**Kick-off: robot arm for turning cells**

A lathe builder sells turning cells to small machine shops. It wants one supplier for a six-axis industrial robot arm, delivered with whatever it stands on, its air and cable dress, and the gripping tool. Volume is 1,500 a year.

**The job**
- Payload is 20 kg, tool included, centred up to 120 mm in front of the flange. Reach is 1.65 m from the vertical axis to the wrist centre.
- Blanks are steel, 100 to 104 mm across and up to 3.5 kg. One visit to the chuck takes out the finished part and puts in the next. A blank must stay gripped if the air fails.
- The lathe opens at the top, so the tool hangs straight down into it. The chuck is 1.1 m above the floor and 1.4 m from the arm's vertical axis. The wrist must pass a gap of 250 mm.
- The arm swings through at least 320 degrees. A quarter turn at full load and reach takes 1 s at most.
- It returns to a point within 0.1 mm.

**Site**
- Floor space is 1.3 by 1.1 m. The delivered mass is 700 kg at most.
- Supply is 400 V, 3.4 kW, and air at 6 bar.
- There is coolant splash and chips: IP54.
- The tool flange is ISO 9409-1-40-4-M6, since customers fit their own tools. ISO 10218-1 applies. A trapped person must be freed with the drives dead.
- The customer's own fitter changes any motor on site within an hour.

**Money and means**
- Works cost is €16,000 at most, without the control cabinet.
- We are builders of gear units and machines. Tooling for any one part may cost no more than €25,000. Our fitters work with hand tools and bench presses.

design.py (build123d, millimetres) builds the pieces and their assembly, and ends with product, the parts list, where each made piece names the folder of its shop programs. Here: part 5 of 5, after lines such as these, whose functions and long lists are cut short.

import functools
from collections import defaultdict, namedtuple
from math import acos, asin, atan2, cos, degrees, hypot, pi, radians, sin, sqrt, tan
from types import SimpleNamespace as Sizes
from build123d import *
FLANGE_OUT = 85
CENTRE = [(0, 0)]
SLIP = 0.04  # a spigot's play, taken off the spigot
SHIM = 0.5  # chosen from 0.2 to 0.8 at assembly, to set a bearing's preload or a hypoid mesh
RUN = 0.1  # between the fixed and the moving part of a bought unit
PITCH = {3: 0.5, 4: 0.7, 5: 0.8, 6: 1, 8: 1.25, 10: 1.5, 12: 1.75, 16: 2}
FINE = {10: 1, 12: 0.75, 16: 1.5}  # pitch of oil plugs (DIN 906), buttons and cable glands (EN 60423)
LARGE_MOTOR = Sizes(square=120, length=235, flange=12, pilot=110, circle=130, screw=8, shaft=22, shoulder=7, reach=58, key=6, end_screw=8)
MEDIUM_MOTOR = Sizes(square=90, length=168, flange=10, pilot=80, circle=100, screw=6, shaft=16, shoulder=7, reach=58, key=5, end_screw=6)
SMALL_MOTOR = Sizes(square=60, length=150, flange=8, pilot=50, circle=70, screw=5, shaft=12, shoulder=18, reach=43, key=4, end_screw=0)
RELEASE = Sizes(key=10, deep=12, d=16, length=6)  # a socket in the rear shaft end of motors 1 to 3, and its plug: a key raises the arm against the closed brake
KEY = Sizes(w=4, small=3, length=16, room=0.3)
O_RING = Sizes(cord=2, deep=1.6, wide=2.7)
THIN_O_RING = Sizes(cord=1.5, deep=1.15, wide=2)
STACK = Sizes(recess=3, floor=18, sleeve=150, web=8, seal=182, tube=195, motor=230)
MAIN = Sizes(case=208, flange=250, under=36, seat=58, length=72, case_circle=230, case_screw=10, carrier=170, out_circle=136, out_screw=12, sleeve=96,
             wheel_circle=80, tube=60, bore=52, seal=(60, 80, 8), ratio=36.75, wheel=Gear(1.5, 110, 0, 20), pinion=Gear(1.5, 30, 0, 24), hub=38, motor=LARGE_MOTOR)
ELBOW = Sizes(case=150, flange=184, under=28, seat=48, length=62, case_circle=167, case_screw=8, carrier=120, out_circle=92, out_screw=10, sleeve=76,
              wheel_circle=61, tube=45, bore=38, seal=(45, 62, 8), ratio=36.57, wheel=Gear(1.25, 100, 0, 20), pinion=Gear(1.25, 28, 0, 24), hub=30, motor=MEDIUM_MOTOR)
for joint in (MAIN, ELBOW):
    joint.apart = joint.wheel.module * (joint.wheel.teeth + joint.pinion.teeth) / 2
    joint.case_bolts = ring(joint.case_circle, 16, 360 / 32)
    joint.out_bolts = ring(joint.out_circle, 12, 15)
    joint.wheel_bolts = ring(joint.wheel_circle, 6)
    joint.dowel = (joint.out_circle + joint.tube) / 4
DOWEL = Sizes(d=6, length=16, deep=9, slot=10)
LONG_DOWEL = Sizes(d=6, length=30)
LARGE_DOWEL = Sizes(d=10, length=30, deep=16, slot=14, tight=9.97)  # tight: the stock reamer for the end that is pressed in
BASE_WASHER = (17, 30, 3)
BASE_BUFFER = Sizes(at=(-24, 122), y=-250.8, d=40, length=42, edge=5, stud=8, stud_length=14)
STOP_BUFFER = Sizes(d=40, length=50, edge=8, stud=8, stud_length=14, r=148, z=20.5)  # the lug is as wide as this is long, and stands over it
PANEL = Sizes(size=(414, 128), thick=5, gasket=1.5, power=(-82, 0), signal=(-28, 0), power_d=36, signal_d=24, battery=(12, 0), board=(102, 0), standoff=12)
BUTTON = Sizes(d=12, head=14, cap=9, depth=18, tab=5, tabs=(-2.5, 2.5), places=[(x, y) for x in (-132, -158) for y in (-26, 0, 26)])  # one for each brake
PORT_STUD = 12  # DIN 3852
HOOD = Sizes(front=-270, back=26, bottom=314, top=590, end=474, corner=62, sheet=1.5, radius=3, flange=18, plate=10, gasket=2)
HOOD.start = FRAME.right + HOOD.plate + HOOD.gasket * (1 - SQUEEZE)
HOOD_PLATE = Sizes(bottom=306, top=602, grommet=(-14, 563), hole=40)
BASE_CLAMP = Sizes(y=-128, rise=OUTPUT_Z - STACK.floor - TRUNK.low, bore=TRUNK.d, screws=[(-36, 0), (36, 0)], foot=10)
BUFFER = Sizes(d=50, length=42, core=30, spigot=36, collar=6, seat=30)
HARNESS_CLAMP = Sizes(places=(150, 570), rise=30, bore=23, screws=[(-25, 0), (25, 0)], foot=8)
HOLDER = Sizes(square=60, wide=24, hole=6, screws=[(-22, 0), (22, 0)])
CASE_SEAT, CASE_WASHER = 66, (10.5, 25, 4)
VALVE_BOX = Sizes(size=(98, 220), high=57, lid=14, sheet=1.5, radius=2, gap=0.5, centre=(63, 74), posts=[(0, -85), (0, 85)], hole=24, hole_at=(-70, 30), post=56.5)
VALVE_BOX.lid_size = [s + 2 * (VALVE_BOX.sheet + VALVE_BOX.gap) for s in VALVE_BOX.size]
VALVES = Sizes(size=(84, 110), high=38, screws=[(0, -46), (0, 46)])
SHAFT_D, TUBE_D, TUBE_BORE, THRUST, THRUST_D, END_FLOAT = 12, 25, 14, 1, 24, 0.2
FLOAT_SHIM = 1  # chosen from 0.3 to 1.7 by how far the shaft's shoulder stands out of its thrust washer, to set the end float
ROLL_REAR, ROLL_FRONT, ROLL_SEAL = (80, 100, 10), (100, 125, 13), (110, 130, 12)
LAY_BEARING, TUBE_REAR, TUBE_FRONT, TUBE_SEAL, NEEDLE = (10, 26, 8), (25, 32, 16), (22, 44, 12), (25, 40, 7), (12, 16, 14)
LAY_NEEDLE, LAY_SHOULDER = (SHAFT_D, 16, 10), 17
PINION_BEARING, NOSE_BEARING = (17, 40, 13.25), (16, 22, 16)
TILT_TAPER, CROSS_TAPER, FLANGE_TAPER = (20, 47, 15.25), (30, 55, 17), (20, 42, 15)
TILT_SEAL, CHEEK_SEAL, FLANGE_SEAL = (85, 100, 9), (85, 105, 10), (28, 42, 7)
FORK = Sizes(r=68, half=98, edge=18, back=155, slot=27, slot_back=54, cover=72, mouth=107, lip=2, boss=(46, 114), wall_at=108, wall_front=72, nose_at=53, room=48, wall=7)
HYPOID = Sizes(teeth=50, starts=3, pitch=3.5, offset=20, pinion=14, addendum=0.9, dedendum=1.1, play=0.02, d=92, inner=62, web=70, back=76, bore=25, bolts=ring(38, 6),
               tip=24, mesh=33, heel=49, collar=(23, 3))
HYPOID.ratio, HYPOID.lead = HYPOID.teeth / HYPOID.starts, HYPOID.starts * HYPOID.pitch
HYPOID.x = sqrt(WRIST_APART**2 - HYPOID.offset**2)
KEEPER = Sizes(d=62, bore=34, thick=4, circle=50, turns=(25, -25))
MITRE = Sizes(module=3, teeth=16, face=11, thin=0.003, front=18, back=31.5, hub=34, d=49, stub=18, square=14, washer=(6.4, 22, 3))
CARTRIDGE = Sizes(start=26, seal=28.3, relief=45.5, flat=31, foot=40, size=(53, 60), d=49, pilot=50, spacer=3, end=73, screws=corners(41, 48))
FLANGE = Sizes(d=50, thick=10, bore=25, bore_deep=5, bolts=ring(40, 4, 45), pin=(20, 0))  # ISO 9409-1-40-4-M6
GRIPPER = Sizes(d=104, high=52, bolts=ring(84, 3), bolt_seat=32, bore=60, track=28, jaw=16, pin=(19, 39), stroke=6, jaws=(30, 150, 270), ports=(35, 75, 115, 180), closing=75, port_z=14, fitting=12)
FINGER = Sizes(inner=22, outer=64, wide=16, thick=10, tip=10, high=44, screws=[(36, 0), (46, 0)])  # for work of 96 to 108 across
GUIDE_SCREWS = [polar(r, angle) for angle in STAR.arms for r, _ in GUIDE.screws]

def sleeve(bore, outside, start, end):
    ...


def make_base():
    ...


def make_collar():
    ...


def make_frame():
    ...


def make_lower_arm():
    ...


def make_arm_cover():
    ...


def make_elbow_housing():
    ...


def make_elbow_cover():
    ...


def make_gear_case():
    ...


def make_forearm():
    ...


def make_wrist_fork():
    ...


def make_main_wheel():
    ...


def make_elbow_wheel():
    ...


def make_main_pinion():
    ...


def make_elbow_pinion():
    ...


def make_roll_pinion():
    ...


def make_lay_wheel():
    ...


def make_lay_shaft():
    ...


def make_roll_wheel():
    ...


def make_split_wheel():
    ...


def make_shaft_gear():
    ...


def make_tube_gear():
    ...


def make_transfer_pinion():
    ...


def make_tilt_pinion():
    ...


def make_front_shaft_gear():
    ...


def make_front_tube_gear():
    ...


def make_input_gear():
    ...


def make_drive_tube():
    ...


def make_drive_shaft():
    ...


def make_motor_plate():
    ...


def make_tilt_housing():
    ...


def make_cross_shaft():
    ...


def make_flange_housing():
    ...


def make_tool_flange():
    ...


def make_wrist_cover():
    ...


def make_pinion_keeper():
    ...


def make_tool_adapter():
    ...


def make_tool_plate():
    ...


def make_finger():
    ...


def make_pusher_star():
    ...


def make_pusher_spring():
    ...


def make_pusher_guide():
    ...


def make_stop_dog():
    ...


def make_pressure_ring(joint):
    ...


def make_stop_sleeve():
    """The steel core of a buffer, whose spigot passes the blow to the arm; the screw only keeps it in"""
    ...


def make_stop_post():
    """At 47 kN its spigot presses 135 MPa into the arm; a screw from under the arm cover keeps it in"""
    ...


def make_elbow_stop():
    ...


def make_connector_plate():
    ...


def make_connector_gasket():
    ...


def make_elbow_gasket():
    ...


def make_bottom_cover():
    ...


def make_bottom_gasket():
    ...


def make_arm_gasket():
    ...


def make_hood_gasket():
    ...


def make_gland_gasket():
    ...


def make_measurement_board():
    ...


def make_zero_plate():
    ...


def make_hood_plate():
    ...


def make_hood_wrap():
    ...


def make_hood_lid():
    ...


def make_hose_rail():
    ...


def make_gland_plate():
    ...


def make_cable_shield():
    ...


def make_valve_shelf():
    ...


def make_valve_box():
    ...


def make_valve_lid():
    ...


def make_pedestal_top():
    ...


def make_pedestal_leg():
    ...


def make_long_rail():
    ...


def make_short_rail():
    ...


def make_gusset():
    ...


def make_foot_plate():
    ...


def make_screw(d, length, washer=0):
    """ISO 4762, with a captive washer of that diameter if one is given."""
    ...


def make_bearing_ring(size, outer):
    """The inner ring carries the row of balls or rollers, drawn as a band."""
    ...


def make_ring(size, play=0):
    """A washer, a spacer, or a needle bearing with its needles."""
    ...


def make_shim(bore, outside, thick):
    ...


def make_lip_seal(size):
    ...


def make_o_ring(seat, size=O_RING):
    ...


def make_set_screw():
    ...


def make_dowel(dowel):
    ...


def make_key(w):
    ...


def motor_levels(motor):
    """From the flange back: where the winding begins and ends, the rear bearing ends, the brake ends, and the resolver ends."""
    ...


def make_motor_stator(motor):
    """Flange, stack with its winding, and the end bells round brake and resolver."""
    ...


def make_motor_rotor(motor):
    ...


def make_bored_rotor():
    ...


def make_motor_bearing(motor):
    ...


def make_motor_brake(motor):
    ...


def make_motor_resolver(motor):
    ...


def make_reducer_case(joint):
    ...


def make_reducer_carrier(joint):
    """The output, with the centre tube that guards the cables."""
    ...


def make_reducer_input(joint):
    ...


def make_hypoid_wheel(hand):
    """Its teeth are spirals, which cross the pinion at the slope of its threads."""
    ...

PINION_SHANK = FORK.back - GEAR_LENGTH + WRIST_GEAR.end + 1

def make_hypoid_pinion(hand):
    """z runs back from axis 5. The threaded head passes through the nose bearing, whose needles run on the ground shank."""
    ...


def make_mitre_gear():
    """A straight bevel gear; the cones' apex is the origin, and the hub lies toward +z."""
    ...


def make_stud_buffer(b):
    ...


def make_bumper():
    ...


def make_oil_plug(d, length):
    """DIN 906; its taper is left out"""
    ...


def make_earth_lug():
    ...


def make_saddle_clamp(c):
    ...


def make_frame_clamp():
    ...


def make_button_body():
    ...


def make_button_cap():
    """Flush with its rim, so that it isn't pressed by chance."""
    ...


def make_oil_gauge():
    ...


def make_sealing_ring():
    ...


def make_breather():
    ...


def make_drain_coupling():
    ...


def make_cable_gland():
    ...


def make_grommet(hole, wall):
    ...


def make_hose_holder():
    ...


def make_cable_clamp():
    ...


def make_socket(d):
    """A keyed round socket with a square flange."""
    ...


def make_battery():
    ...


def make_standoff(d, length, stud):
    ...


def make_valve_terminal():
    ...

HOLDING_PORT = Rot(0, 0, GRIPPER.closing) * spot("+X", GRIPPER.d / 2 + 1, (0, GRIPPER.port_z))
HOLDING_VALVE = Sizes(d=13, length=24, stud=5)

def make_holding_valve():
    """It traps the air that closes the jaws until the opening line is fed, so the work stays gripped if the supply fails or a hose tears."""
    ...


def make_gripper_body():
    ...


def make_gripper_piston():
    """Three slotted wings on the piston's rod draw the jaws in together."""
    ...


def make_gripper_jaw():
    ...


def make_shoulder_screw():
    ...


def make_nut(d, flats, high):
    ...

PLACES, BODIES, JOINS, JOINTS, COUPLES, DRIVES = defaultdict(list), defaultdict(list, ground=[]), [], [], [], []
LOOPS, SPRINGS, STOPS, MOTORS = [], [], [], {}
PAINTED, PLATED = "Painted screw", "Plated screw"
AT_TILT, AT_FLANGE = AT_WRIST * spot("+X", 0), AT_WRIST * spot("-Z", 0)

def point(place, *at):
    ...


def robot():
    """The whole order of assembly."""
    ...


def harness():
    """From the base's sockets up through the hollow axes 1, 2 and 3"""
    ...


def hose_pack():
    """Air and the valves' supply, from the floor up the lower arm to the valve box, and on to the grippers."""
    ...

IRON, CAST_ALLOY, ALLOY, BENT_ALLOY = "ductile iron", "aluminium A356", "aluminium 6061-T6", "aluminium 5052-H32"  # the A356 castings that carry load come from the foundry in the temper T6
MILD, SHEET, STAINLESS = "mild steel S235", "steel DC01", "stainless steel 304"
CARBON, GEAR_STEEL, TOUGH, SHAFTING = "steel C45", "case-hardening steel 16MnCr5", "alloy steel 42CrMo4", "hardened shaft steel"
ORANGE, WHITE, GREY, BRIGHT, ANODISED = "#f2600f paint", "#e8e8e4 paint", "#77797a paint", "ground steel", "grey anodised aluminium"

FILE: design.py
MADE = {
    "Pedestal top": (MILD, WHITE),
    "Pedestal leg": (MILD, WHITE),
    "Long rail": (MILD, WHITE),
    "Short rail": (MILD, WHITE),
    "Gusset": (MILD, WHITE),
    "Foot plate": (MILD, WHITE),
    "Base": (IRON, ORANGE),
    "Collar": (IRON, ORANGE),
    "Stop dog": (CARBON, "blackened steel"),
    "Bottom cover": (SHEET, ORANGE),
    "Bottom gasket": ("rubber NBR", "black rubber"),
    "Frame": (IRON, ORANGE),
    "Connector plate": (MILD, ORANGE),
    "Connector gasket": ("rubber NBR", "black rubber"),
    "Measurement board": ("FR4", "green plastic"),
    "Zero plate": (STAINLESS, "stainless steel"),
    "Hood plate": (ALLOY, ORANGE),
    "Hood wrap": (SHEET, ORANGE),
    "Hood lid": (SHEET, ORANGE),
    "Hood gasket": ("rubber NBR", "black rubber"),
    "Main wheel": (GEAR_STEEL, BRIGHT),
    "Main pinion": (GEAR_STEEL, BRIGHT),
    "Lower arm": (CAST_ALLOY, ORANGE),
    "Arm cover": (CAST_ALLOY, ORANGE),
    "Arm gasket": ("rubber NBR", "black rubber"),
    "Main pressure ring": (CARBON, "zinc steel"),
    "Elbow pressure ring": (CARBON, "zinc steel"),
    "Stop post": (TOUGH, "blackened steel"),
    "Stop sleeve": (TOUGH, "blackened steel"),
    "Hose rail": (ALLOY, ORANGE),
    "Elbow housing": (CAST_ALLOY, ORANGE),
    "Elbow cover": (CAST_ALLOY, ORANGE),
    "Elbow gasket": ("rubber NBR", "black rubber"),
    "Elbow wheel": (GEAR_STEEL, BRIGHT),
    "Elbow pinion": (GEAR_STEEL, BRIGHT),
    "Elbow stop": (MILD, ORANGE),
    "Gland plate": (ALLOY, ORANGE),
    "Gland gasket": ("rubber NBR", "black rubber"),
    "Cable shield": (MILD, ORANGE),
    "Valve shelf": (BENT_ALLOY, GREY),
    "Valve box": (BENT_ALLOY, "#b4b2b0 paint"),
    "Valve lid": (BENT_ALLOY, "#b4b2b0 paint"),
    "Gear case": (CAST_ALLOY, ORANGE),
    "Motor plate": (ALLOY, ORANGE),
    "Roll pinion": (GEAR_STEEL, BRIGHT),
    "Lay wheel": (GEAR_STEEL, BRIGHT),
    "Lay shaft": (GEAR_STEEL, BRIGHT),
    "Roll wheel": (GEAR_STEEL, BRIGHT),
    "Split wheel": (GEAR_STEEL, BRIGHT),
    "Forearm": (CAST_ALLOY, ORANGE),
    "Drive tube": (SHAFTING, BRIGHT),
    "Drive shaft": (SHAFTING, BRIGHT),
    "Shaft gear": (GEAR_STEEL, BRIGHT),
    "Tube gear": (GEAR_STEEL, BRIGHT),
    "Transfer pinion": (GEAR_STEEL, BRIGHT),
    "Tilt pinion": (GEAR_STEEL, BRIGHT),
    "Front shaft gear": (GEAR_STEEL, BRIGHT),
    "Front tube gear": (GEAR_STEEL, BRIGHT),
    "Input gear": (GEAR_STEEL, BRIGHT),
    "Wrist fork": (CAST_ALLOY, ORANGE),
    "Wrist cover": (ALLOY, ORANGE),
    "Pinion keeper": (CARBON, "blackened steel"),
    "Tilt housing": (CARBON, ORANGE),
    "Cross shaft": (TOUGH, BRIGHT),
    "Flange housing": (CARBON, "blackened steel"),
    "Tool flange": (TOUGH, "blackened steel"),
    "Tool adapter": (ALLOY, ANODISED),
    "Tool plate": (ALLOY, ANODISED),
    "Finger": (CARBON, "blackened steel"),
    "Pusher star": (STAINLESS, "stainless steel"),
    "Pusher guide": (ALLOY, ANODISED),
    "Pusher spring": ("spring steel", "steel"),
}
SCREWS = {
    "Screw": [(3, 6), (4, 10), (4, 12), (5, 6), (5, 10), (5, 12), (5, 16), (5, 20), (5, 30), (6, 16), (6, 20), (6, 25), (6, 30), (6, 35), (6, 45), (8, 16), (8, 20), (8, 25), (10, 40), (10, 80), (12, 35), (12, 40)],
    PAINTED: [(5, 10), (5, 16), (6, 8), (6, 12), (8, 35), (10, 25), (10, 40), (10, 55), (10, 110)],
    PLATED: [(8, 20), (16, 55)]}
SHIMS = {"Roll": (90, ROLL_REAR[1], SHIM), "Trunnion": (37, TILT_TAPER[1], SHIM), "Pinion": (KEEPER.bore, PINION_BEARING[1], SHIM), "Cross": (45, CROSS_TAPER[1], SHIM),
         "Mitre": (MITRE.stub, 25, SHIM), "Float": (SHAFT_D + RUN, 22, FLOAT_SHIM)}
WASHERS = {5: 15, 6: 24, 8: 30}


def tapped(d, points, start, end, male=False, pitches=PITCH):
    return [{"male": male, "d": d, "pitch": pitches[d], "from": [*at, start], "to": [*at, end]} for at in points]


def unit(name, material, finish, grams, threads=()):
    return {"bought": name, "material": material, "finish": finish, "grams": grams, **({"threads": threads} if threads else {})}

def pieces():
    listed = {name: {"folder": name.lower().replace(" ", "_"), "material": material, "finish": finish} for name, (material, finish) in MADE.items()}
    for kind, finish in (("Screw", "blackened steel"), (PAINTED, ORANGE), (PLATED, "zinc steel")):
        listed |= {f"{kind} M{d}x{length}": {"bought": f"ISO4762 M{d}x{length}", "finish": finish} for d, length in SCREWS[kind]}
    for d, length, grams in ((5, 10, 4), (6, 45, 16), (8, 45, 32)):
        listed[f"Washer screw M{d}x{length}"] = unit(f"cap screw M{d} x {length} with captive washer {WASHERS[d]}, thread lock", "steel", "blackened steel", grams, tapped(d, CENTRE, 0, -length, True))
    for size, sizes, rating, brake, grams in (("Large", LARGE_MOTOR, "3.1 kW, 10 N m", 16, 10000), ("Medium", MEDIUM_MOTOR, "1.1 kW, 3.5 N m", 5, 4300), ("Small", SMALL_MOTOR, "400 W, 1.27 N m", 1.5, 1800)):
        name = f"AC servo motor {sizes.square} square, 400 V, {rating}, 5000 rpm, with resolver and 24 V spring brake {brake} N m" + f", hexagon socket {RELEASE.key} in the rear shaft end" * bool(sizes.end_screw)
        for part, finish, share in (("stator", ORANGE if sizes is LARGE_MOTOR else "black paint", 0.6), ("rotor", "steel", 0.23), ("bearing", BRIGHT, 0.015), ("brake", "zinc steel", 0.12), ("resolver", "copper", 0.02)):
            end = tapped(sizes.end_screw, CENTRE, -sizes.reach, 22 - sizes.reach) if part == "rotor" and sizes.end_screw else ()
            if part == "stator" and sizes.end_screw:
                end = tapped(RELEASE.d, CENTRE, sizes.length, motor_levels(sizes)[-1], pitches=FINE)
            listed[f"{size} motor {part}"] = unit(name, "steel", finish, round(grams * share), end)
    listed["Small motor bored rotor"] = listed["Small motor rotor"]  # the same motor, ordered with the shaft for a plug-in pinion
    for size, joint, torque, grams in (("Main", MAIN, 1176, 21000), ("Elbow", ELBOW, 392, 10000)):
        name = f"hollow cycloidal reducer {joint.flange}, {joint.ratio} to 1, {torque} N m, with main bearings, centre gear and centre tube"
        listed[f"{size} reducer case"] = unit(name, "steel", ORANGE, round(grams * 0.36))
        listed[f"{size} reducer carrier"] = unit(name, "steel", "steel", round(grams * 0.5), tapped(joint.out_screw, joint.out_bolts, 0, 22))
        listed[f"{size} reducer input"] = unit(name, "steel", BRIGHT, round(grams * 0.14), tapped(6, joint.wheel_bolts, STACK.sleeve, STACK.sleeve - 16))
    for name, seat in (("Large motor", LARGE_MOTOR.pilot), ("Medium motor", MEDIUM_MOTOR.pilot), ("Small motor", SMALL_MOTOR.pilot), ("Main reducer", MAIN.case), ("Elbow reducer", ELBOW.case)):
        listed[f"{name} O-ring"] = {"bought": f"ORING {seat - 2 * O_RING.deep:g}x{O_RING.cord}"}
    for name, hand in (("Tilt", "right"), ("Flange", "left")):
        gears = f"high-ratio hypoid gear set, {HYPOID.teeth} to {HYPOID.starts}, {hand} hand, case-hardened and lapped"
        listed |= {f"{name} hypoid wheel": unit(gears, "steel", BRIGHT, 380), f"{name} hypoid pinion": unit(gears, "steel", BRIGHT, 170, tapped(5, CENTRE, PINION_SHANK - 0.5, PINION_SHANK - 12))}
    for name, kind, size, grams in (("Roll", "angular contact bearing 71820,", ROLL_FRONT, 310), ("Slim", "ball bearing 61816 C3,", ROLL_REAR, 150), ("Lay", "ball bearing 6000 C3,", LAY_BEARING, 19),
                                    ("Tube front", "ball bearing 60/22 C3,", TUBE_FRONT, 74), ("Pinion", "taper roller bearing 30203 P5,", PINION_BEARING, 78),
                                    ("Trunnion", "taper roller bearing 30204 P5,", TILT_TAPER, 120), ("Cross", "taper roller bearing 32006 P5,", CROSS_TAPER, 170),
                                    ("Flange", "taper roller bearing 32004 P5,", FLANGE_TAPER, 98)):
        listed |= {f"{name} bearing {side} ring": unit("{} {:g} x {:g} x {:g}".format(kind, *size), "bearing steel", BRIGHT, grams / 2) for side in ("outer", "inner")}
    for name, size, grams in (("Main", MAIN.seal, 34), ("Elbow", ELBOW.seal, 24), ("Roll", ROLL_SEAL, 85), ("Tube", TUBE_SEAL, 12), ("Tilt", TILT_SEAL, 40), ("Cheek", CHEEK_SEAL, 55), ("Flange", FLANGE_SEAL, 12)):
        listed[f"{name} seal"] = unit("rotary shaft seal {} x {} x {}, type A, FKM".format(*size), "rubber", "black rubber", grams)
    for name, (bore, outside, thick) in SHIMS.items():
        listed[f"{name} shim"] = unit(f"bearing shim ring {bore:.0f} x {outside} x {thick}", "steel", "steel", round((outside**2 - bore**2) * pi / 4 * thick * 0.00785, 1))
    gripper = "pneumatic three-jaw gripper 104, cylinder bore 60, 6 bar, 6 a jaw"
    button = "panel push button 12, momentary, flush, IP65, 36 V 2 A"
    stud = tapped(BASE_BUFFER.stud, CENTRE, 0, -BASE_BUFFER.stud_length, True)
    port = {"male": False, "d": 5, "pitch": PITCH[5], "from": point(HOLDING_PORT), "to": point(HOLDING_PORT, 0, 0, -6)}
    return listed | {
        "Mitre gear": unit("mitre gear, module 3, 16 teeth, case-hardened and lapped in pairs, square bore 14", "steel", BRIGHT, 115),
        "End washer": unit("hardened shaft-end washer 6.4 x 22 x 3", "steel", "blackened steel", 8),
        "Flange spacer": unit("hardened bearing spacer 20 x 26 x 3, in steps of 0.01", "steel", BRIGHT, 5),
        "Nose bearing": unit("drawn cup needle bearing HK1616, 16 x 22 x 16", "bearing steel", "steel", 16),
        "Needle bearing": unit("sealed drawn cup needle bearing HK1214-2RS, 12 x 16 x 14", "bearing steel", "steel", 8),
        "Lay needle bearing": unit("drawn cup needle bearing HK1210, 12 x 16 x 10", "bearing steel", "steel", 4.6),
        "Tube rear bearing": unit("drawn cup needle bearing HK2516, 25 x 32 x 16", "bearing steel", "steel", 27),
        "Thrust washer": unit("PTFE-lined thrust washer 12 x 24 x 1", "bronze", "bronze", 3),
        "Flange O-ring": {"bought": f"ORING {CARTRIDGE.pilot - 2 * THIN_O_RING.deep:g}x{THIN_O_RING.cord}"},
        "Key": unit("parallel key DIN 6885 A 4 x 4 x 16", "steel", "steel", 1.9),
        "Small key": unit("parallel key DIN 6885 A 3 x 3 x 16", "steel", "steel", 1.1),
        "Set screw": {"bought": "ISO4026 M4x4"},
        "Dowel": {"bought": f"ISO2338 {DOWEL.d}x{DOWEL.length}"},
        "Long dowel": {"bought": f"ISO2338 {LONG_DOWEL.d}x{LONG_DOWEL.length}"},
        "Large dowel": unit("hardened dowel pin ISO 8734 10 x 30", "steel", BRIGHT, 18),
        "Base washer": unit("washer ISO 7089 16, 300 HV", "steel", "zinc steel", 11),
        "Case washer": unit("heavy washer DIN 7349 10.5, hardened", "steel", ORANGE, 12),
        "Fork screw": unit("cap screw M8 x 30 with captive washer 18, thread lock", "steel", "blackened steel", 20, tapped(8, CENTRE, 0, -30, True)),
        "Buffer": unit("polyurethane buffer tube 30 x 50 x 36, 90 Shore A", "rubber", "#d8c39a plastic", 55),
        "Base buffer": unit("rubber buffer 40 x 42 with stud M8", "rubber", "black rubber", 75, stud),
        "Stop buffer": unit("polyurethane buffer 40 x 50 with stud M8, 90 Shore A", "rubber", "#d8c39a plastic", 90, stud),
        "Sealing ring": unit("copper sealing ring DIN 7603 A 16 x 22 x 1.5", "copper", "copper", 2.3),
        "Bumper": unit("bumper pad 76 x 56 x 12 with steel insert", "polyurethane", "black plastic", 90),
        "Oil plug": unit("magnetic taper oil plug DIN 906 M16 x 1.5, sealant coated", "steel", "blackened steel", 13, tapped(16, CENTRE, 0, -10, True, FINE)),
        "Release plug": unit("flush screw plug M16 x 1.5, 6 long, hexagon socket 8, sealant coated", "steel", "blackened steel", 8, tapped(RELEASE.d, CENTRE, 0, -RELEASE.length, True, FINE)),
        "Oil gauge": unit("oil level window 22 x 36 on a hollow screw M16 x 1.5", "aluminium", "black plastic", 14, tapped(16, CENTRE, 0, -PORT_STUD, True, FINE)),
        "Breather": unit("filler plug M16 x 1.5 with breather valve", "steel", ORANGE, 70, tapped(16, CENTRE, 0, -PORT_STUD, True, FINE)),
        "Small oil plug": unit("taper oil plug DIN 906 M10 x 1, sealant coated", "steel", "blackened steel", 4, tapped(10, CENTRE, 0, -8, True, FINE)),
        "Drain coupling": unit("self-sealing oil suction coupling M16 x 1.5 with dust cap", "steel", "black paint", 45, tapped(16, CENTRE, 0, -PORT_STUD, True, FINE)),
        "Cable gland": unit("cable gland M16 x 1.5 for a cable of 10", "brass", ORANGE, 25, tapped(16, CENTRE, 0, -8, True, FINE)),
        "Earth lug": unit("crimp ring terminal M5, 1.5 to 2.5 mm2", "copper", "tin", 1),
        # Clamps and holders open to take their cable, and are drawn shut, in one piece
        "Harness clamp": unit("saddle clamp for a bundle of 23, with steel bushes", "PA6", "black plastic", 28),
        "Base clamp": unit("saddle clamp for a bundle of 44, with steel bushes", "PA6", "black plastic", 65),
        "Frame clamp": unit("flange clamp for a bundle of 44, with steel bushes", "PA6", "black plastic", 60),
        "Cable clamp": unit("twin cable clamp 2 x 10", "PP", "#f2600f plastic", 22),
        "Hose holder": unit("conduit holder 48 with brass inserts", "PA6", "black plastic", 50, tapped(5, HOLDER.screws, 0, 10)),
        "Hood grommet": unit("membrane grommet for a hole of 40, wall 10", "rubber", "black rubber", 6),
        "Box grommet": unit("grommet for a hole of 24, wall 1.5", "rubber", "black rubber", 2),
        "Power socket": unit("keyed flange socket 36, 28 poles and earth, 500 V 25 A", "aluminium", "nickel", 95),
        "Signal socket": unit("keyed flange socket 24, 19 poles, 60 V 5 A", "aluminium", "nickel", 45),
        "Brake button body": unit(button, "stainless steel", "stainless steel", 7, tapped(BUTTON.d, CENTRE, 0, -BUTTON.d, True, FINE)),
        "Brake button cap": unit(button, "stainless steel", "stainless steel", 1),
        "Brake button nut": unit("panel nut M12 x 0.75", "brass", "nickel", 1.5, tapped(BUTTON.d, CENTRE, 0, 3, pitches=FINE)),
        "Battery": unit("lithium backup battery 3.6 V 2.6 Ah in a holder, with protection and plug lead", "PP", "black plastic", 40),
        "Board standoff": unit("hexagon standoff M3 x 12, male and female", "brass", "brass", 2.5, tapped(3, CENTRE, 0, -5, True) + tapped(3, CENTRE, PANEL.standoff, PANEL.standoff - 7)),
        "Box standoff": unit("hexagon standoff M5, tapped at both ends", "brass", "brass", 26, tapped(5, CENTRE, 0, 12) + tapped(5, CENTRE, VALVE_BOX.post, VALVE_BOX.post - 12)),
        "Valve terminal": unit("manifold with two 5/2 solenoid valves, 24 V 1 W", "aluminium", "aluminium", 420, tapped(5, VALVES.screws, 0, 10)),
        "Gripper body": unit(gripper, "aluminium", "aluminium", 850, tapped(5, GUIDE_SCREWS, GRIPPER.high, GRIPPER.high - 12) + [port]),
        "Holding valve": unit("pilot-operated check valve M5, 10 bar, with push-in fittings", "brass", "nickel", 20, tapped(5, CENTRE, 0, -HOLDING_VALVE.stud, True)),
        "Nut M5": {"bought": "ISO4032 M5"},
        "Gripper piston": unit(gripper, "steel", "steel", 190),
        "Gripper jaw": unit(gripper, "steel", "steel", 110, tapped(4, FINGER.screws, GRIPPER.high + 1, GRIPPER.high - 8)),
        "Shoulder screw": unit("shoulder screw ISO 7379 6 x 40, M5", "steel", "steel", 12, tapped(5, CENTRE, 0, -9.5, True))}


def copies(name, piece):
    return [place * piece for place in PLACES[name]]


if __name__ == "__main__":
    order = robot()
    assembly = Compound(children=[
        *copies("Pedestal top", make_pedestal_top()),  # Pedestal top
        *copies("Pedestal leg", make_pedestal_leg()),  # Pedestal leg
        *copies("Long rail", make_long_rail()),  # Long rail
        *copies("Short rail", make_short_rail()),  # Short rail
        *copies("Gusset", make_gusset()),  # Gusset
        *copies("Foot plate", make_foot_plate()),  # Foot plate
        *copies("Base", make_base()),  # Base
        *copies("Collar", make_collar()),  # Collar
        *copies("Stop dog", make_stop_dog()),  # Stop dog
        *copies("Bottom cover", make_bottom_cover()),  # Bottom cover
        *copies("Bottom gasket", make_bottom_gasket()),  # Bottom gasket
        *copies("Frame", make_frame()),  # Frame
        *copies("Connector plate", make_connector_plate()),  # Connector plate
        *copies("Connector gasket", make_connector_gasket()),  # Connector gasket
        *copies("Measurement board", make_measurement_board()),  # Measurement board
        *copies("Zero plate", make_zero_plate()),  # Zero plate
        *copies("Hood plate", make_hood_plate()),  # Hood plate
        *copies("Hood wrap", make_hood_wrap()),  # Hood wrap
        *copies("Hood lid", make_hood_lid()),  # Hood lid
        *copies("Hood gasket", make_hood_gasket()),  # Hood gasket
        *copies("Main wheel", make_main_wheel()),  # Main wheel
        *copies("Main pinion", make_main_pinion()),  # Main pinion
        *copies("Lower arm", make_lower_arm()),  # Lower arm
        *copies("Arm cover", make_arm_cover()),  # Arm cover
        *copies("Arm gasket", make_arm_gasket()),  # Arm gasket
        *copies("Main pressure ring", make_pressure_ring(MAIN)),  # Main pressure ring
        *copies("Elbow pressure ring", make_pressure_ring(ELBOW)),  # Elbow pressure ring
        *copies("Stop post", make_stop_post()),  # Stop post
        *copies("Stop sleeve", make_stop_sleeve()),  # Stop sleeve
        *copies("Hose rail", make_hose_rail()),  # Hose rail
        *copies("Elbow housing", make_elbow_housing()),  # Elbow housing
        *copies("Elbow cover", make_elbow_cover()),  # Elbow cover
        *copies("Elbow gasket", make_elbow_gasket()),  # Elbow gasket
        *copies("Elbow wheel", make_elbow_wheel()),  # Elbow wheel
        *copies("Elbow pinion", make_elbow_pinion()),  # Elbow pinion
        *copies("Elbow stop", make_elbow_stop()),  # Elbow stop
        *copies("Gland plate", make_gland_plate()),  # Gland plate
        *copies("Gland gasket", make_gland_gasket()),  # Gland gasket
        *copies("Cable shield", make_cable_shield()),  # Cable shield
        *copies("Valve shelf", make_valve_shelf()),  # Valve shelf
        *copies("Valve box", make_valve_box()),  # Valve box
        *copies("Valve lid", make_valve_lid()),  # Valve lid
        *copies("Gear case", make_gear_case()),  # Gear case
        *copies("Motor plate", make_motor_plate()),  # Motor plate
        *copies("Roll pinion", make_roll_pinion()),  # Roll pinion
        *copies("Lay wheel", make_lay_wheel()),  # Lay wheel
        *copies("Lay shaft", make_lay_shaft()),  # Lay shaft
        *copies("Roll wheel", make_roll_wheel()),  # Roll wheel
        *copies("Split wheel", make_split_wheel()),  # Split wheel
        *copies("Forearm", make_forearm()),  # Forearm
        *copies("Drive tube", make_drive_tube()),  # Drive tube
        *copies("Drive shaft", make_drive_shaft()),  # Drive shaft
        *copies("Shaft gear", make_shaft_gear()),  # Shaft gear
        *copies("Tube gear", make_tube_gear()),  # Tube gear
        *copies("Transfer pinion", make_transfer_pinion()),  # Transfer pinion
        *copies("Tilt pinion", make_tilt_pinion()),  # Tilt pinion
        *copies("Front shaft gear", make_front_shaft_gear()),  # Front shaft gear
        *copies("Front tube gear", make_front_tube_gear()),  # Front tube gear
        *copies("Input gear", make_input_gear()),  # Input gear
        *copies("Wrist fork", make_wrist_fork()),  # Wrist fork
        *copies("Wrist cover", make_wrist_cover()),  # Wrist cover
        *copies("Pinion keeper", make_pinion_keeper()),  # Pinion keeper
        *copies("Tilt housing", make_tilt_housing()),  # Tilt housing
        *copies("Cross shaft", make_cross_shaft()),  # Cross shaft
        *copies("Flange housing", make_flange_housing()),  # Flange housing
        *copies("Tool flange", make_tool_flange()),  # Tool flange
        *copies("Tool adapter", make_tool_adapter()),  # Tool adapter
        *copies("Tool plate", make_tool_plate()),  # Tool plate
        *copies("Finger", make_finger()),  # Finger
        *copies("Pusher star", make_pusher_star()),  # Pusher star
        *copies("Pusher guide", make_pusher_guide()),  # Pusher guide
        *copies("Pusher spring", make_pusher_spring()),  # Pusher spring
        *copies("Large motor stator", make_motor_stator(LARGE_MOTOR)),  # Large motor stator
        *copies("Large motor rotor", make_motor_rotor(LARGE_MOTOR)),  # Large motor rotor
        *copies("Large motor bearing", make_motor_bearing(LARGE_MOTOR)),  # Large motor bearing
        *copies("Large motor brake", make_motor_brake(LARGE_MOTOR)),  # Large motor brake
        *copies("Large motor resolver", make_motor_resolver(LARGE_MOTOR)),  # Large motor resolver
        *copies("Large motor O-ring", make_o_ring(LARGE_MOTOR.pilot)),  # Large motor O-ring
        *copies("Medium motor stator", make_motor_stator(MEDIUM_MOTOR)),  # Medium motor stator
        *copies("Medium motor rotor", make_motor_rotor(MEDIUM_MOTOR)),  # Medium motor rotor
        *copies("Medium motor bearing", make_motor_bearing(MEDIUM_MOTOR)),  # Medium motor bearing
        *copies("Medium motor brake", make_motor_brake(MEDIUM_MOTOR)),  # Medium motor brake
        *copies("Medium motor resolver", make_motor_resolver(MEDIUM_MOTOR)),  # Medium motor resolver
        *copies("Medium motor O-ring", make_o_ring(MEDIUM_MOTOR.pilot)),  # Medium motor O-ring
        *copies("Small motor stator", make_motor_stator(SMALL_MOTOR)),  # Small motor stator
        *copies("Small motor rotor", make_motor_rotor(SMALL_MOTOR)),  # Small motor rotor
        *copies("Small motor bored rotor", make_bored_rotor()),  # Small motor bored rotor
        *copies("Small motor bearing", make_motor_bearing(SMALL_MOTOR)),  # Small motor bearing
        *copies("Small motor brake", make_motor_brake(SMALL_MOTOR)),  # Small motor brake
        *copies("Small motor resolver", make_motor_resolver(SMALL_MOTOR)),  # Small motor resolver
        *copies("Small motor O-ring", make_o_ring(SMALL_MOTOR.pilot)),  # Small motor O-ring
        *copies("Main reducer case", make_reducer_case(MAIN)),  # Main reducer case
        *copies("Main reducer carrier", make_reducer_carrier(MAIN)),  # Main reducer carrier
        *copies("Main reducer input", make_reducer_input(MAIN)),  # Main reducer input
        *copies("Main reducer O-ring", make_o_ring(MAIN.case)),  # Main reducer O-ring
        *copies("Elbow reducer case", make_reducer_case(ELBOW)),  # Elbow reducer case
        *copies("Elbow reducer carrier", make_reducer_carrier(ELBOW)),  # Elbow reducer carrier
        *copies("Elbow reducer input", make_reducer_input(ELBOW)),  # Elbow reducer input
        *copies("Elbow reducer O-ring", make_o_ring(ELBOW.case)),  # Elbow reducer O-ring
        *copies("Tilt hypoid wheel", make_hypoid_wheel(1)),  # Tilt hypoid wheel
        *copies("Tilt hypoid pinion", make_hypoid_pinion(1)),  # Tilt hypoid pinion
        *copies("Flange hypoid wheel", make_hypoid_wheel(-1)),  # Flange hypoid wheel
        *copies("Flange hypoid pinion", make_hypoid_pinion(-1)),  # Flange hypoid pinion
        *copies("Roll bearing outer ring", make_bearing_ring(ROLL_FRONT, outer=True)),  # Roll bearing outer ring
        *copies("Roll bearing inner ring", make_bearing_ring(ROLL_FRONT, outer=False)),  # Roll bearing inner ring
        *copies("Slim bearing outer ring", make_bearing_ring(ROLL_REAR, outer=True)),  # Slim bearing outer ring
        *copies("Slim bearing inner ring", make_bearing_ring(ROLL_REAR, outer=False)),  # Slim bearing inner ring
        *copies("Lay bearing outer ring", make_bearing_ring(LAY_BEARING, outer=True)),  # Lay bearing outer ring
        *copies("Lay bearing inner ring", make_bearing_ring(LAY_BEARING, outer=False)),  # Lay bearing inner ring
        *copies("Tube rear bearing", make_ring(TUBE_REAR, SLIP)),  # Tube rear bearing
        *copies("Tube front bearing outer ring", make_bearing_ring(TUBE_FRONT, outer=True)),  # Tube front bearing outer ring
        *copies("Tube front bearing inner ring", make_bearing_ring(TUBE_FRONT, outer=False)),  # Tube front bearing inner ring
        *copies("Pinion bearing outer ring", make_bearing_ring(PINION_BEARING, outer=True)),  # Pinion bearing outer ring
        *copies("Pinion bearing inner ring", make_bearing_ring(PINION_BEARING, outer=False)),  # Pinion bearing inner ring
        *copies("Trunnion bearing outer ring", make_bearing_ring(TILT_TAPER, outer=True)),  # Trunnion bearing outer ring
        *copies("Trunnion bearing inner ring", make_bearing_ring(TILT_TAPER, outer=False)),  # Trunnion bearing inner ring
        *copies("Cross bearing outer ring", make_bearing_ring(CROSS_TAPER, outer=True)),  # Cross bearing outer ring
        *copies("Cross bearing inner ring", make_bearing_ring(CROSS_TAPER, outer=False)),  # Cross bearing inner ring
        *copies("Flange bearing outer ring", make_bearing_ring(FLANGE_TAPER, outer=True)),  # Flange bearing outer ring
        *copies("Flange bearing inner ring", make_bearing_ring(FLANGE_TAPER, outer=False)),  # Flange bearing inner ring
        *copies("Main seal", make_lip_seal(MAIN.seal)),  # Main seal
        *copies("Elbow seal", make_lip_seal(ELBOW.seal)),  # Elbow seal
        *copies("Roll seal", make_lip_seal(ROLL_SEAL)),  # Roll seal
        *copies("Tube seal", make_lip_seal(TUBE_SEAL)),  # Tube seal
        *copies("Tilt seal", make_lip_seal(TILT_SEAL)),  # Tilt seal
        *copies("Cheek seal", make_lip_seal(CHEEK_SEAL)),  # Cheek seal
        *copies("Flange seal", make_lip_seal(FLANGE_SEAL)),  # Flange seal
        *copies("Flange O-ring", make_o_ring(CARTRIDGE.pilot, THIN_O_RING)),  # Flange O-ring
        *copies("Mitre gear", make_mitre_gear()),  # Mitre gear
        *copies("End washer", make_ring(MITRE.washer)),  # End washer
        *copies("Flange spacer", make_ring((FLANGE_TAPER[0], 26, CARTRIDGE.spacer), RUN)),  # Flange spacer
        *copies("Nose bearing", make_ring(NOSE_BEARING, SLIP)),  # Nose bearing
        *copies("Needle bearing", make_ring(NEEDLE, SLIP)),  # Needle bearing
        *copies("Lay needle bearing", make_ring(LAY_NEEDLE, SLIP)),  # Lay needle bearing
        *copies("Thrust washer", sleeve(SHAFT_D + 0.2, THRUST_D, 0, THRUST - SLIP)),  # Thrust washer
        *copies("Key", make_key(KEY.w)),  # Key
        *copies("Small key", make_key(KEY.small)),  # Small key
        *copies("Set screw", make_set_screw()),  # Set screw
        *copies("Dowel", make_dowel(DOWEL)),  # Dowel
        *copies("Long dowel", make_dowel(LONG_DOWEL)),  # Long dowel
        *copies("Large dowel", make_dowel(LARGE_DOWEL)),  # Large dowel
        *copies("Stop buffer", make_stud_buffer(STOP_BUFFER)),  # Stop buffer
        *copies("Buffer", sleeve(BUFFER.core - 0.4, BUFFER.d, BUFFER.collar, BUFFER.length)),  # Buffer
        *copies("Base buffer", make_stud_buffer(BASE_BUFFER)),  # Base buffer
        *copies("Bumper", make_bumper()),  # Bumper
        *copies("Oil plug", make_oil_plug(16, 10)),  # Oil plug
        *copies("Release plug", make_oil_plug(RELEASE.d, RELEASE.length)),  # Release plug
        *copies("Oil gauge", make_oil_gauge()),  # Oil gauge
        *copies("Sealing ring", make_sealing_ring()),  # Sealing ring
        *copies("Breather", make_breather()),  # Breather
        *copies("Small oil plug", make_oil_plug(10, 8)),  # Small oil plug
        *copies("Drain coupling", make_drain_coupling()),  # Drain coupling
        *copies("Earth lug", make_earth_lug()),  # Earth lug
        *copies("Harness clamp", make_saddle_clamp(HARNESS_CLAMP)),  # Harness clamp
        *copies("Base clamp", make_saddle_clamp(BASE_CLAMP)),  # Base clamp
        *copies("Frame clamp", make_frame_clamp()),  # Frame clamp
        *copies("Roll shim", make_shim(*SHIMS["Roll"])),  # Roll shim
        *copies("Trunnion shim", make_shim(*SHIMS["Trunnion"])),  # Trunnion shim
        *copies("Pinion shim", make_shim(*SHIMS["Pinion"])),  # Pinion shim
        *copies("Cross shim", make_shim(*SHIMS["Cross"])),  # Cross shim
        *copies("Mitre shim", make_shim(*SHIMS["Mitre"])),  # Mitre shim
        *copies("Float shim", make_shim(*SHIMS["Float"])),  # Float shim
        *copies("Cable gland", make_cable_gland()),  # Cable gland
        *copies("Cable clamp", make_cable_clamp()),  # Cable clamp
        *copies("Hose holder", make_hose_holder()),  # Hose holder
        *copies("Hood grommet", make_grommet(HOOD_PLATE.hole, HOOD.plate)),  # Hood grommet
        *copies("Box grommet", make_grommet(VALVE_BOX.hole, VALVE_BOX.sheet)),  # Box grommet
        *copies("Power socket", make_socket(PANEL.power_d)),  # Power socket
        *copies("Signal socket", make_socket(PANEL.signal_d)),  # Signal socket
        *copies("Brake button body", make_button_body()),  # Brake button body
        *copies("Brake button cap", make_button_cap()),  # Brake button cap
        *copies("Brake button nut", make_nut(BUTTON.d, BUTTON.head, 3)),  # Brake button nut
        *copies("Battery", make_battery()),  # Battery
        *copies("Board standoff", make_standoff(3, PANEL.standoff, 5)),  # Board standoff
        *copies("Box standoff", make_standoff(5, VALVE_BOX.post, 0)),  # Box standoff
        *copies("Valve terminal", make_valve_terminal()),  # Valve terminal
        *copies("Gripper body", make_gripper_body()),  # Gripper body
        *copies("Gripper piston", make_gripper_piston()),  # Gripper piston
        *copies("Gripper jaw", make_gripper_jaw()),  # Gripper jaw
        *copies("Shoulder screw", make_shoulder_screw()),  # Shoulder screw
        *copies("Holding valve", make_holding_valve()),  # Holding valve
        *copies("Nut M5", make_nut(5, 8, 4.7)),  # Nut M5
        *copies("Screw M3x6", make_screw(3, 6)),  # Screw M3x6
        *copies("Screw M4x10", make_screw(4, 10)),  # Screw M4x10
        *copies("Screw M4x12", make_screw(4, 12)),  # Screw M4x12
        *copies("Screw M5x6", make_screw(5, 6)),  # Screw M5x6
        *copies("Screw M5x10", make_screw(5, 10)),  # Screw M5x10
        *copies("Screw M5x12", make_screw(5, 12)),  # Screw M5x12
        *copies("Screw M5x16", make_screw(5, 16)),  # Screw M5x16
        *copies("Screw M5x20", make_screw(5, 20)),  # Screw M5x20
        *copies("Screw M5x30", make_screw(5, 30)),  # Screw M5x30
        *copies("Screw M6x16", make_screw(6, 16)),  # Screw M6x16
        *copies("Screw M6x20", make_screw(6, 20)),  # Screw M6x20
        *copies("Screw M6x25", make_screw(6, 25)),  # Screw M6x25
        *copies("Screw M6x30", make_screw(6, 30)),  # Screw M6x30
        *copies("Screw M6x35", make_screw(6, 35)),  # Screw M6x35
        *copies("Screw M6x45", make_screw(6, 45)),  # Screw M6x45
        *copies("Screw M8x16", make_screw(8, 16)),  # Screw M8x16
        *copies("Screw M8x20", make_screw(8, 20)),  # Screw M8x20
        *copies("Screw M8x25", make_screw(8, 25)),  # Screw M8x25
        *copies("Screw M10x40", make_screw(10, 40)),  # Screw M10x40
        *copies("Screw M10x80", make_screw(10, 80)),  # Screw M10x80
        *copies("Screw M12x35", make_screw(12, 35)),  # Screw M12x35
        *copies("Screw M12x40", make_screw(12, 40)),  # Screw M12x40
        *copies("Painted screw M5x10", make_screw(5, 10)),  # Painted screw M5x10
        *copies("Painted screw M5x16", make_screw(5, 16)),  # Painted screw M5x16
        *copies("Painted screw M6x8", make_screw(6, 8)),  # Painted screw M6x8
        *copies("Painted screw M6x12", make_screw(6, 12)),  # Painted screw M6x12
        *copies("Painted screw M8x35", make_screw(8, 35)),  # Painted screw M8x35
        *copies("Painted screw M10x25", make_screw(10, 25)),  # Painted screw M10x25
        *copies("Painted screw M10x40", make_screw(10, 40)),  # Painted screw M10x40
        *copies("Painted screw M10x55", make_screw(10, 55)),  # Painted screw M10x55
        *copies("Painted screw M10x110", make_screw(10, 110)),  # Painted screw M10x110
        *copies("Plated screw M8x20", make_screw(8, 20)),  # Plated screw M8x20
        *copies("Plated screw M16x55", make_screw(16, 55)),  # Plated screw M16x55

        *copies("Washer screw M5x10", make_screw(5, 10, WASHERS[5])),  # Washer screw M5x10
        *copies("Washer screw M6x45", make_screw(6, 45, WASHERS[6])),  # Washer screw M6x45
        *copies("Washer screw M8x45", make_screw(8, 45, WASHERS[8])),  # Washer screw M8x45
        *copies("Fork screw", make_screw(8, 30, 18)),  # Fork screw
        *copies("Base washer", make_ring(BASE_WASHER)),  # Base washer
        *copies("Case washer", make_ring(CASE_WASHER)),  # Case washer
    ])
    product = {
        "name": "six-axis industrial robot arm",
        "yearly": 1500,
        # Cap screws are class 12.9; all screws but those of the earth lugs are set with medium-strength thread lock.
        "pieces": pieces(),
        "bodies": BODIES,
        # Five closed oil rooms. Those of axes 1 and 2 are filled to their gauges; elbow, gear case and wrist are turned until their plug stands at three quarters of their height, and filled to it.
        # The wide flat joints of gear case and wrist, and the hood plate's, get flange sealant; neither it nor the oil is drawn
        # Keys, small dowels and lip seals are drawn size on size; they are tapped in, and hold by their standard's tolerance
        "joins": JOINS,
        # The ranges are those of each joint alone. In this cell the pedestal ends axis 2 at about 140, and frame, tool and hose pack narrow the ranges in some poses.
        # Axes 1 to 3 meet their buffers one to two degrees beyond the range. The stops bear three times the drives' peak torque; the buffers are renewed after a crash at speed.
        "joints": JOINTS,
        "couples": COUPLES,
        "followers": [{"joint": "stop dog", "between": ["Stop dog-1", "Frame-1"], "pushed": True}],
        "loops": LOOPS,
        "springs": SPRINGS,
        "stops": STOPS,
        "drives": DRIVES,
        "tools": [{"on": "Tool flange-1", "at": point(AT_FLANGE, 0, 0, FLANGE_OUT), "payload_kg": 20}],  # the tool is part of it; the grippers are meant for blanks of up to 4 kg
        # Rails, all from the cabinet, where the stop buttons open two contactors ahead of the drives and drop the brakes:
        #   six drive outputs, 400 V: 18 A peak to motors 1 and 2, 7 A to motor 3, 3 A to motors 4 to 6, and 24 V 4 A for the brakes, by the power socket (25 A a pole);
        #   each motor has one power cable (three phases, earth, two brake cores), 1.5 mm2 on axes 1 and 2, 0.75 mm2 beyond.
        #   Earth goes from that socket to the connector plate, to the base, by a lead of 2.5 mm2 to the lower arm and on by bare screw seats to its cover,
        #   and by the motors' flanges to frame and elbow.
        #   24 V 2 A that the stop buttons don't cut, or a portable supply, by a pole of its own to the six brake buttons; each feeds one brake while it is held.
        #   24 V 0.3 A and the serial line, by the signal socket to J1 of the measurement board; the battery, 3.6 V, to its J8;
        #   one resolver cable (excitation, sine, cosine) from each of its J2 to J7 to the motor.
        #   24 V 2 A for the user, by the signal socket and two black cables to the elbow; 24 V and air at 6 bar to the valves by the hose pack.
        "cables": harness() + hose_pack(),
        "order": order,
        "show": [{"move": {"axis 2": 32, "axis 3": 8, "axis 5": -40}, "seconds": 1.2}, {"move": {"front piston": -6}, "seconds": 0.3},
                 {"move": {"axis 1": 80, "axis 2": 5, "axis 3": -25, "axis 4": 90, "axis 5": -125}, "seconds": 1.6},
                 {"move": {"axis 2": 25, "axis 6": -180}, "seconds": 1}, {"move": {"front piston": 0}, "seconds": 0.3},
                 {"move": {f"axis {k}": 0 for k in range(1, 7)}, "seconds": 1.6}],
        "tolerances": {"Drive shaft": {"general": "ISO 2768-fK"}, "Drive tube": {"general": "ISO 2768-fK"},
                       "Tool adapter": {"general": "ISO 2768-mK", "datums": [[FLANGE.bore / 2 + 2, 0, FLANGE_OUT]], "features": [{"at": [FLANGE.d / 2, 0, FLANGE_OUT - 1], "size": "H8"}]},
                       "Wrist fork": {"general": "ISO 2768-mK", "datums": [[FORK.cover, 0, FORK.mouth / 2 + 2]], "features": [{"at": [FORK.cover - 2, 0, FORK.mouth / 2], "size": "H8"}]},
                       "Wrist cover": {"general": "ISO 2768-mK", "datums": [[FORK.mouth / 2 + 2, 0, FORK.cover]], "features": [{"at": [(FORK.mouth - SLIP) / 2, 0, FORK.cover - 2], "size": "h7"}]}},
        "stands": False,
        "mounted": [f"Foot plate-{k}" for k in range(1, 5)],  # by the site's floor anchors, three M16 in each
        "spec": {"grams": 272000 + 264000 + 9000, "volts": 400, "watts": 3400},  # the arm; pedestal, tool and dress are estimates
    }
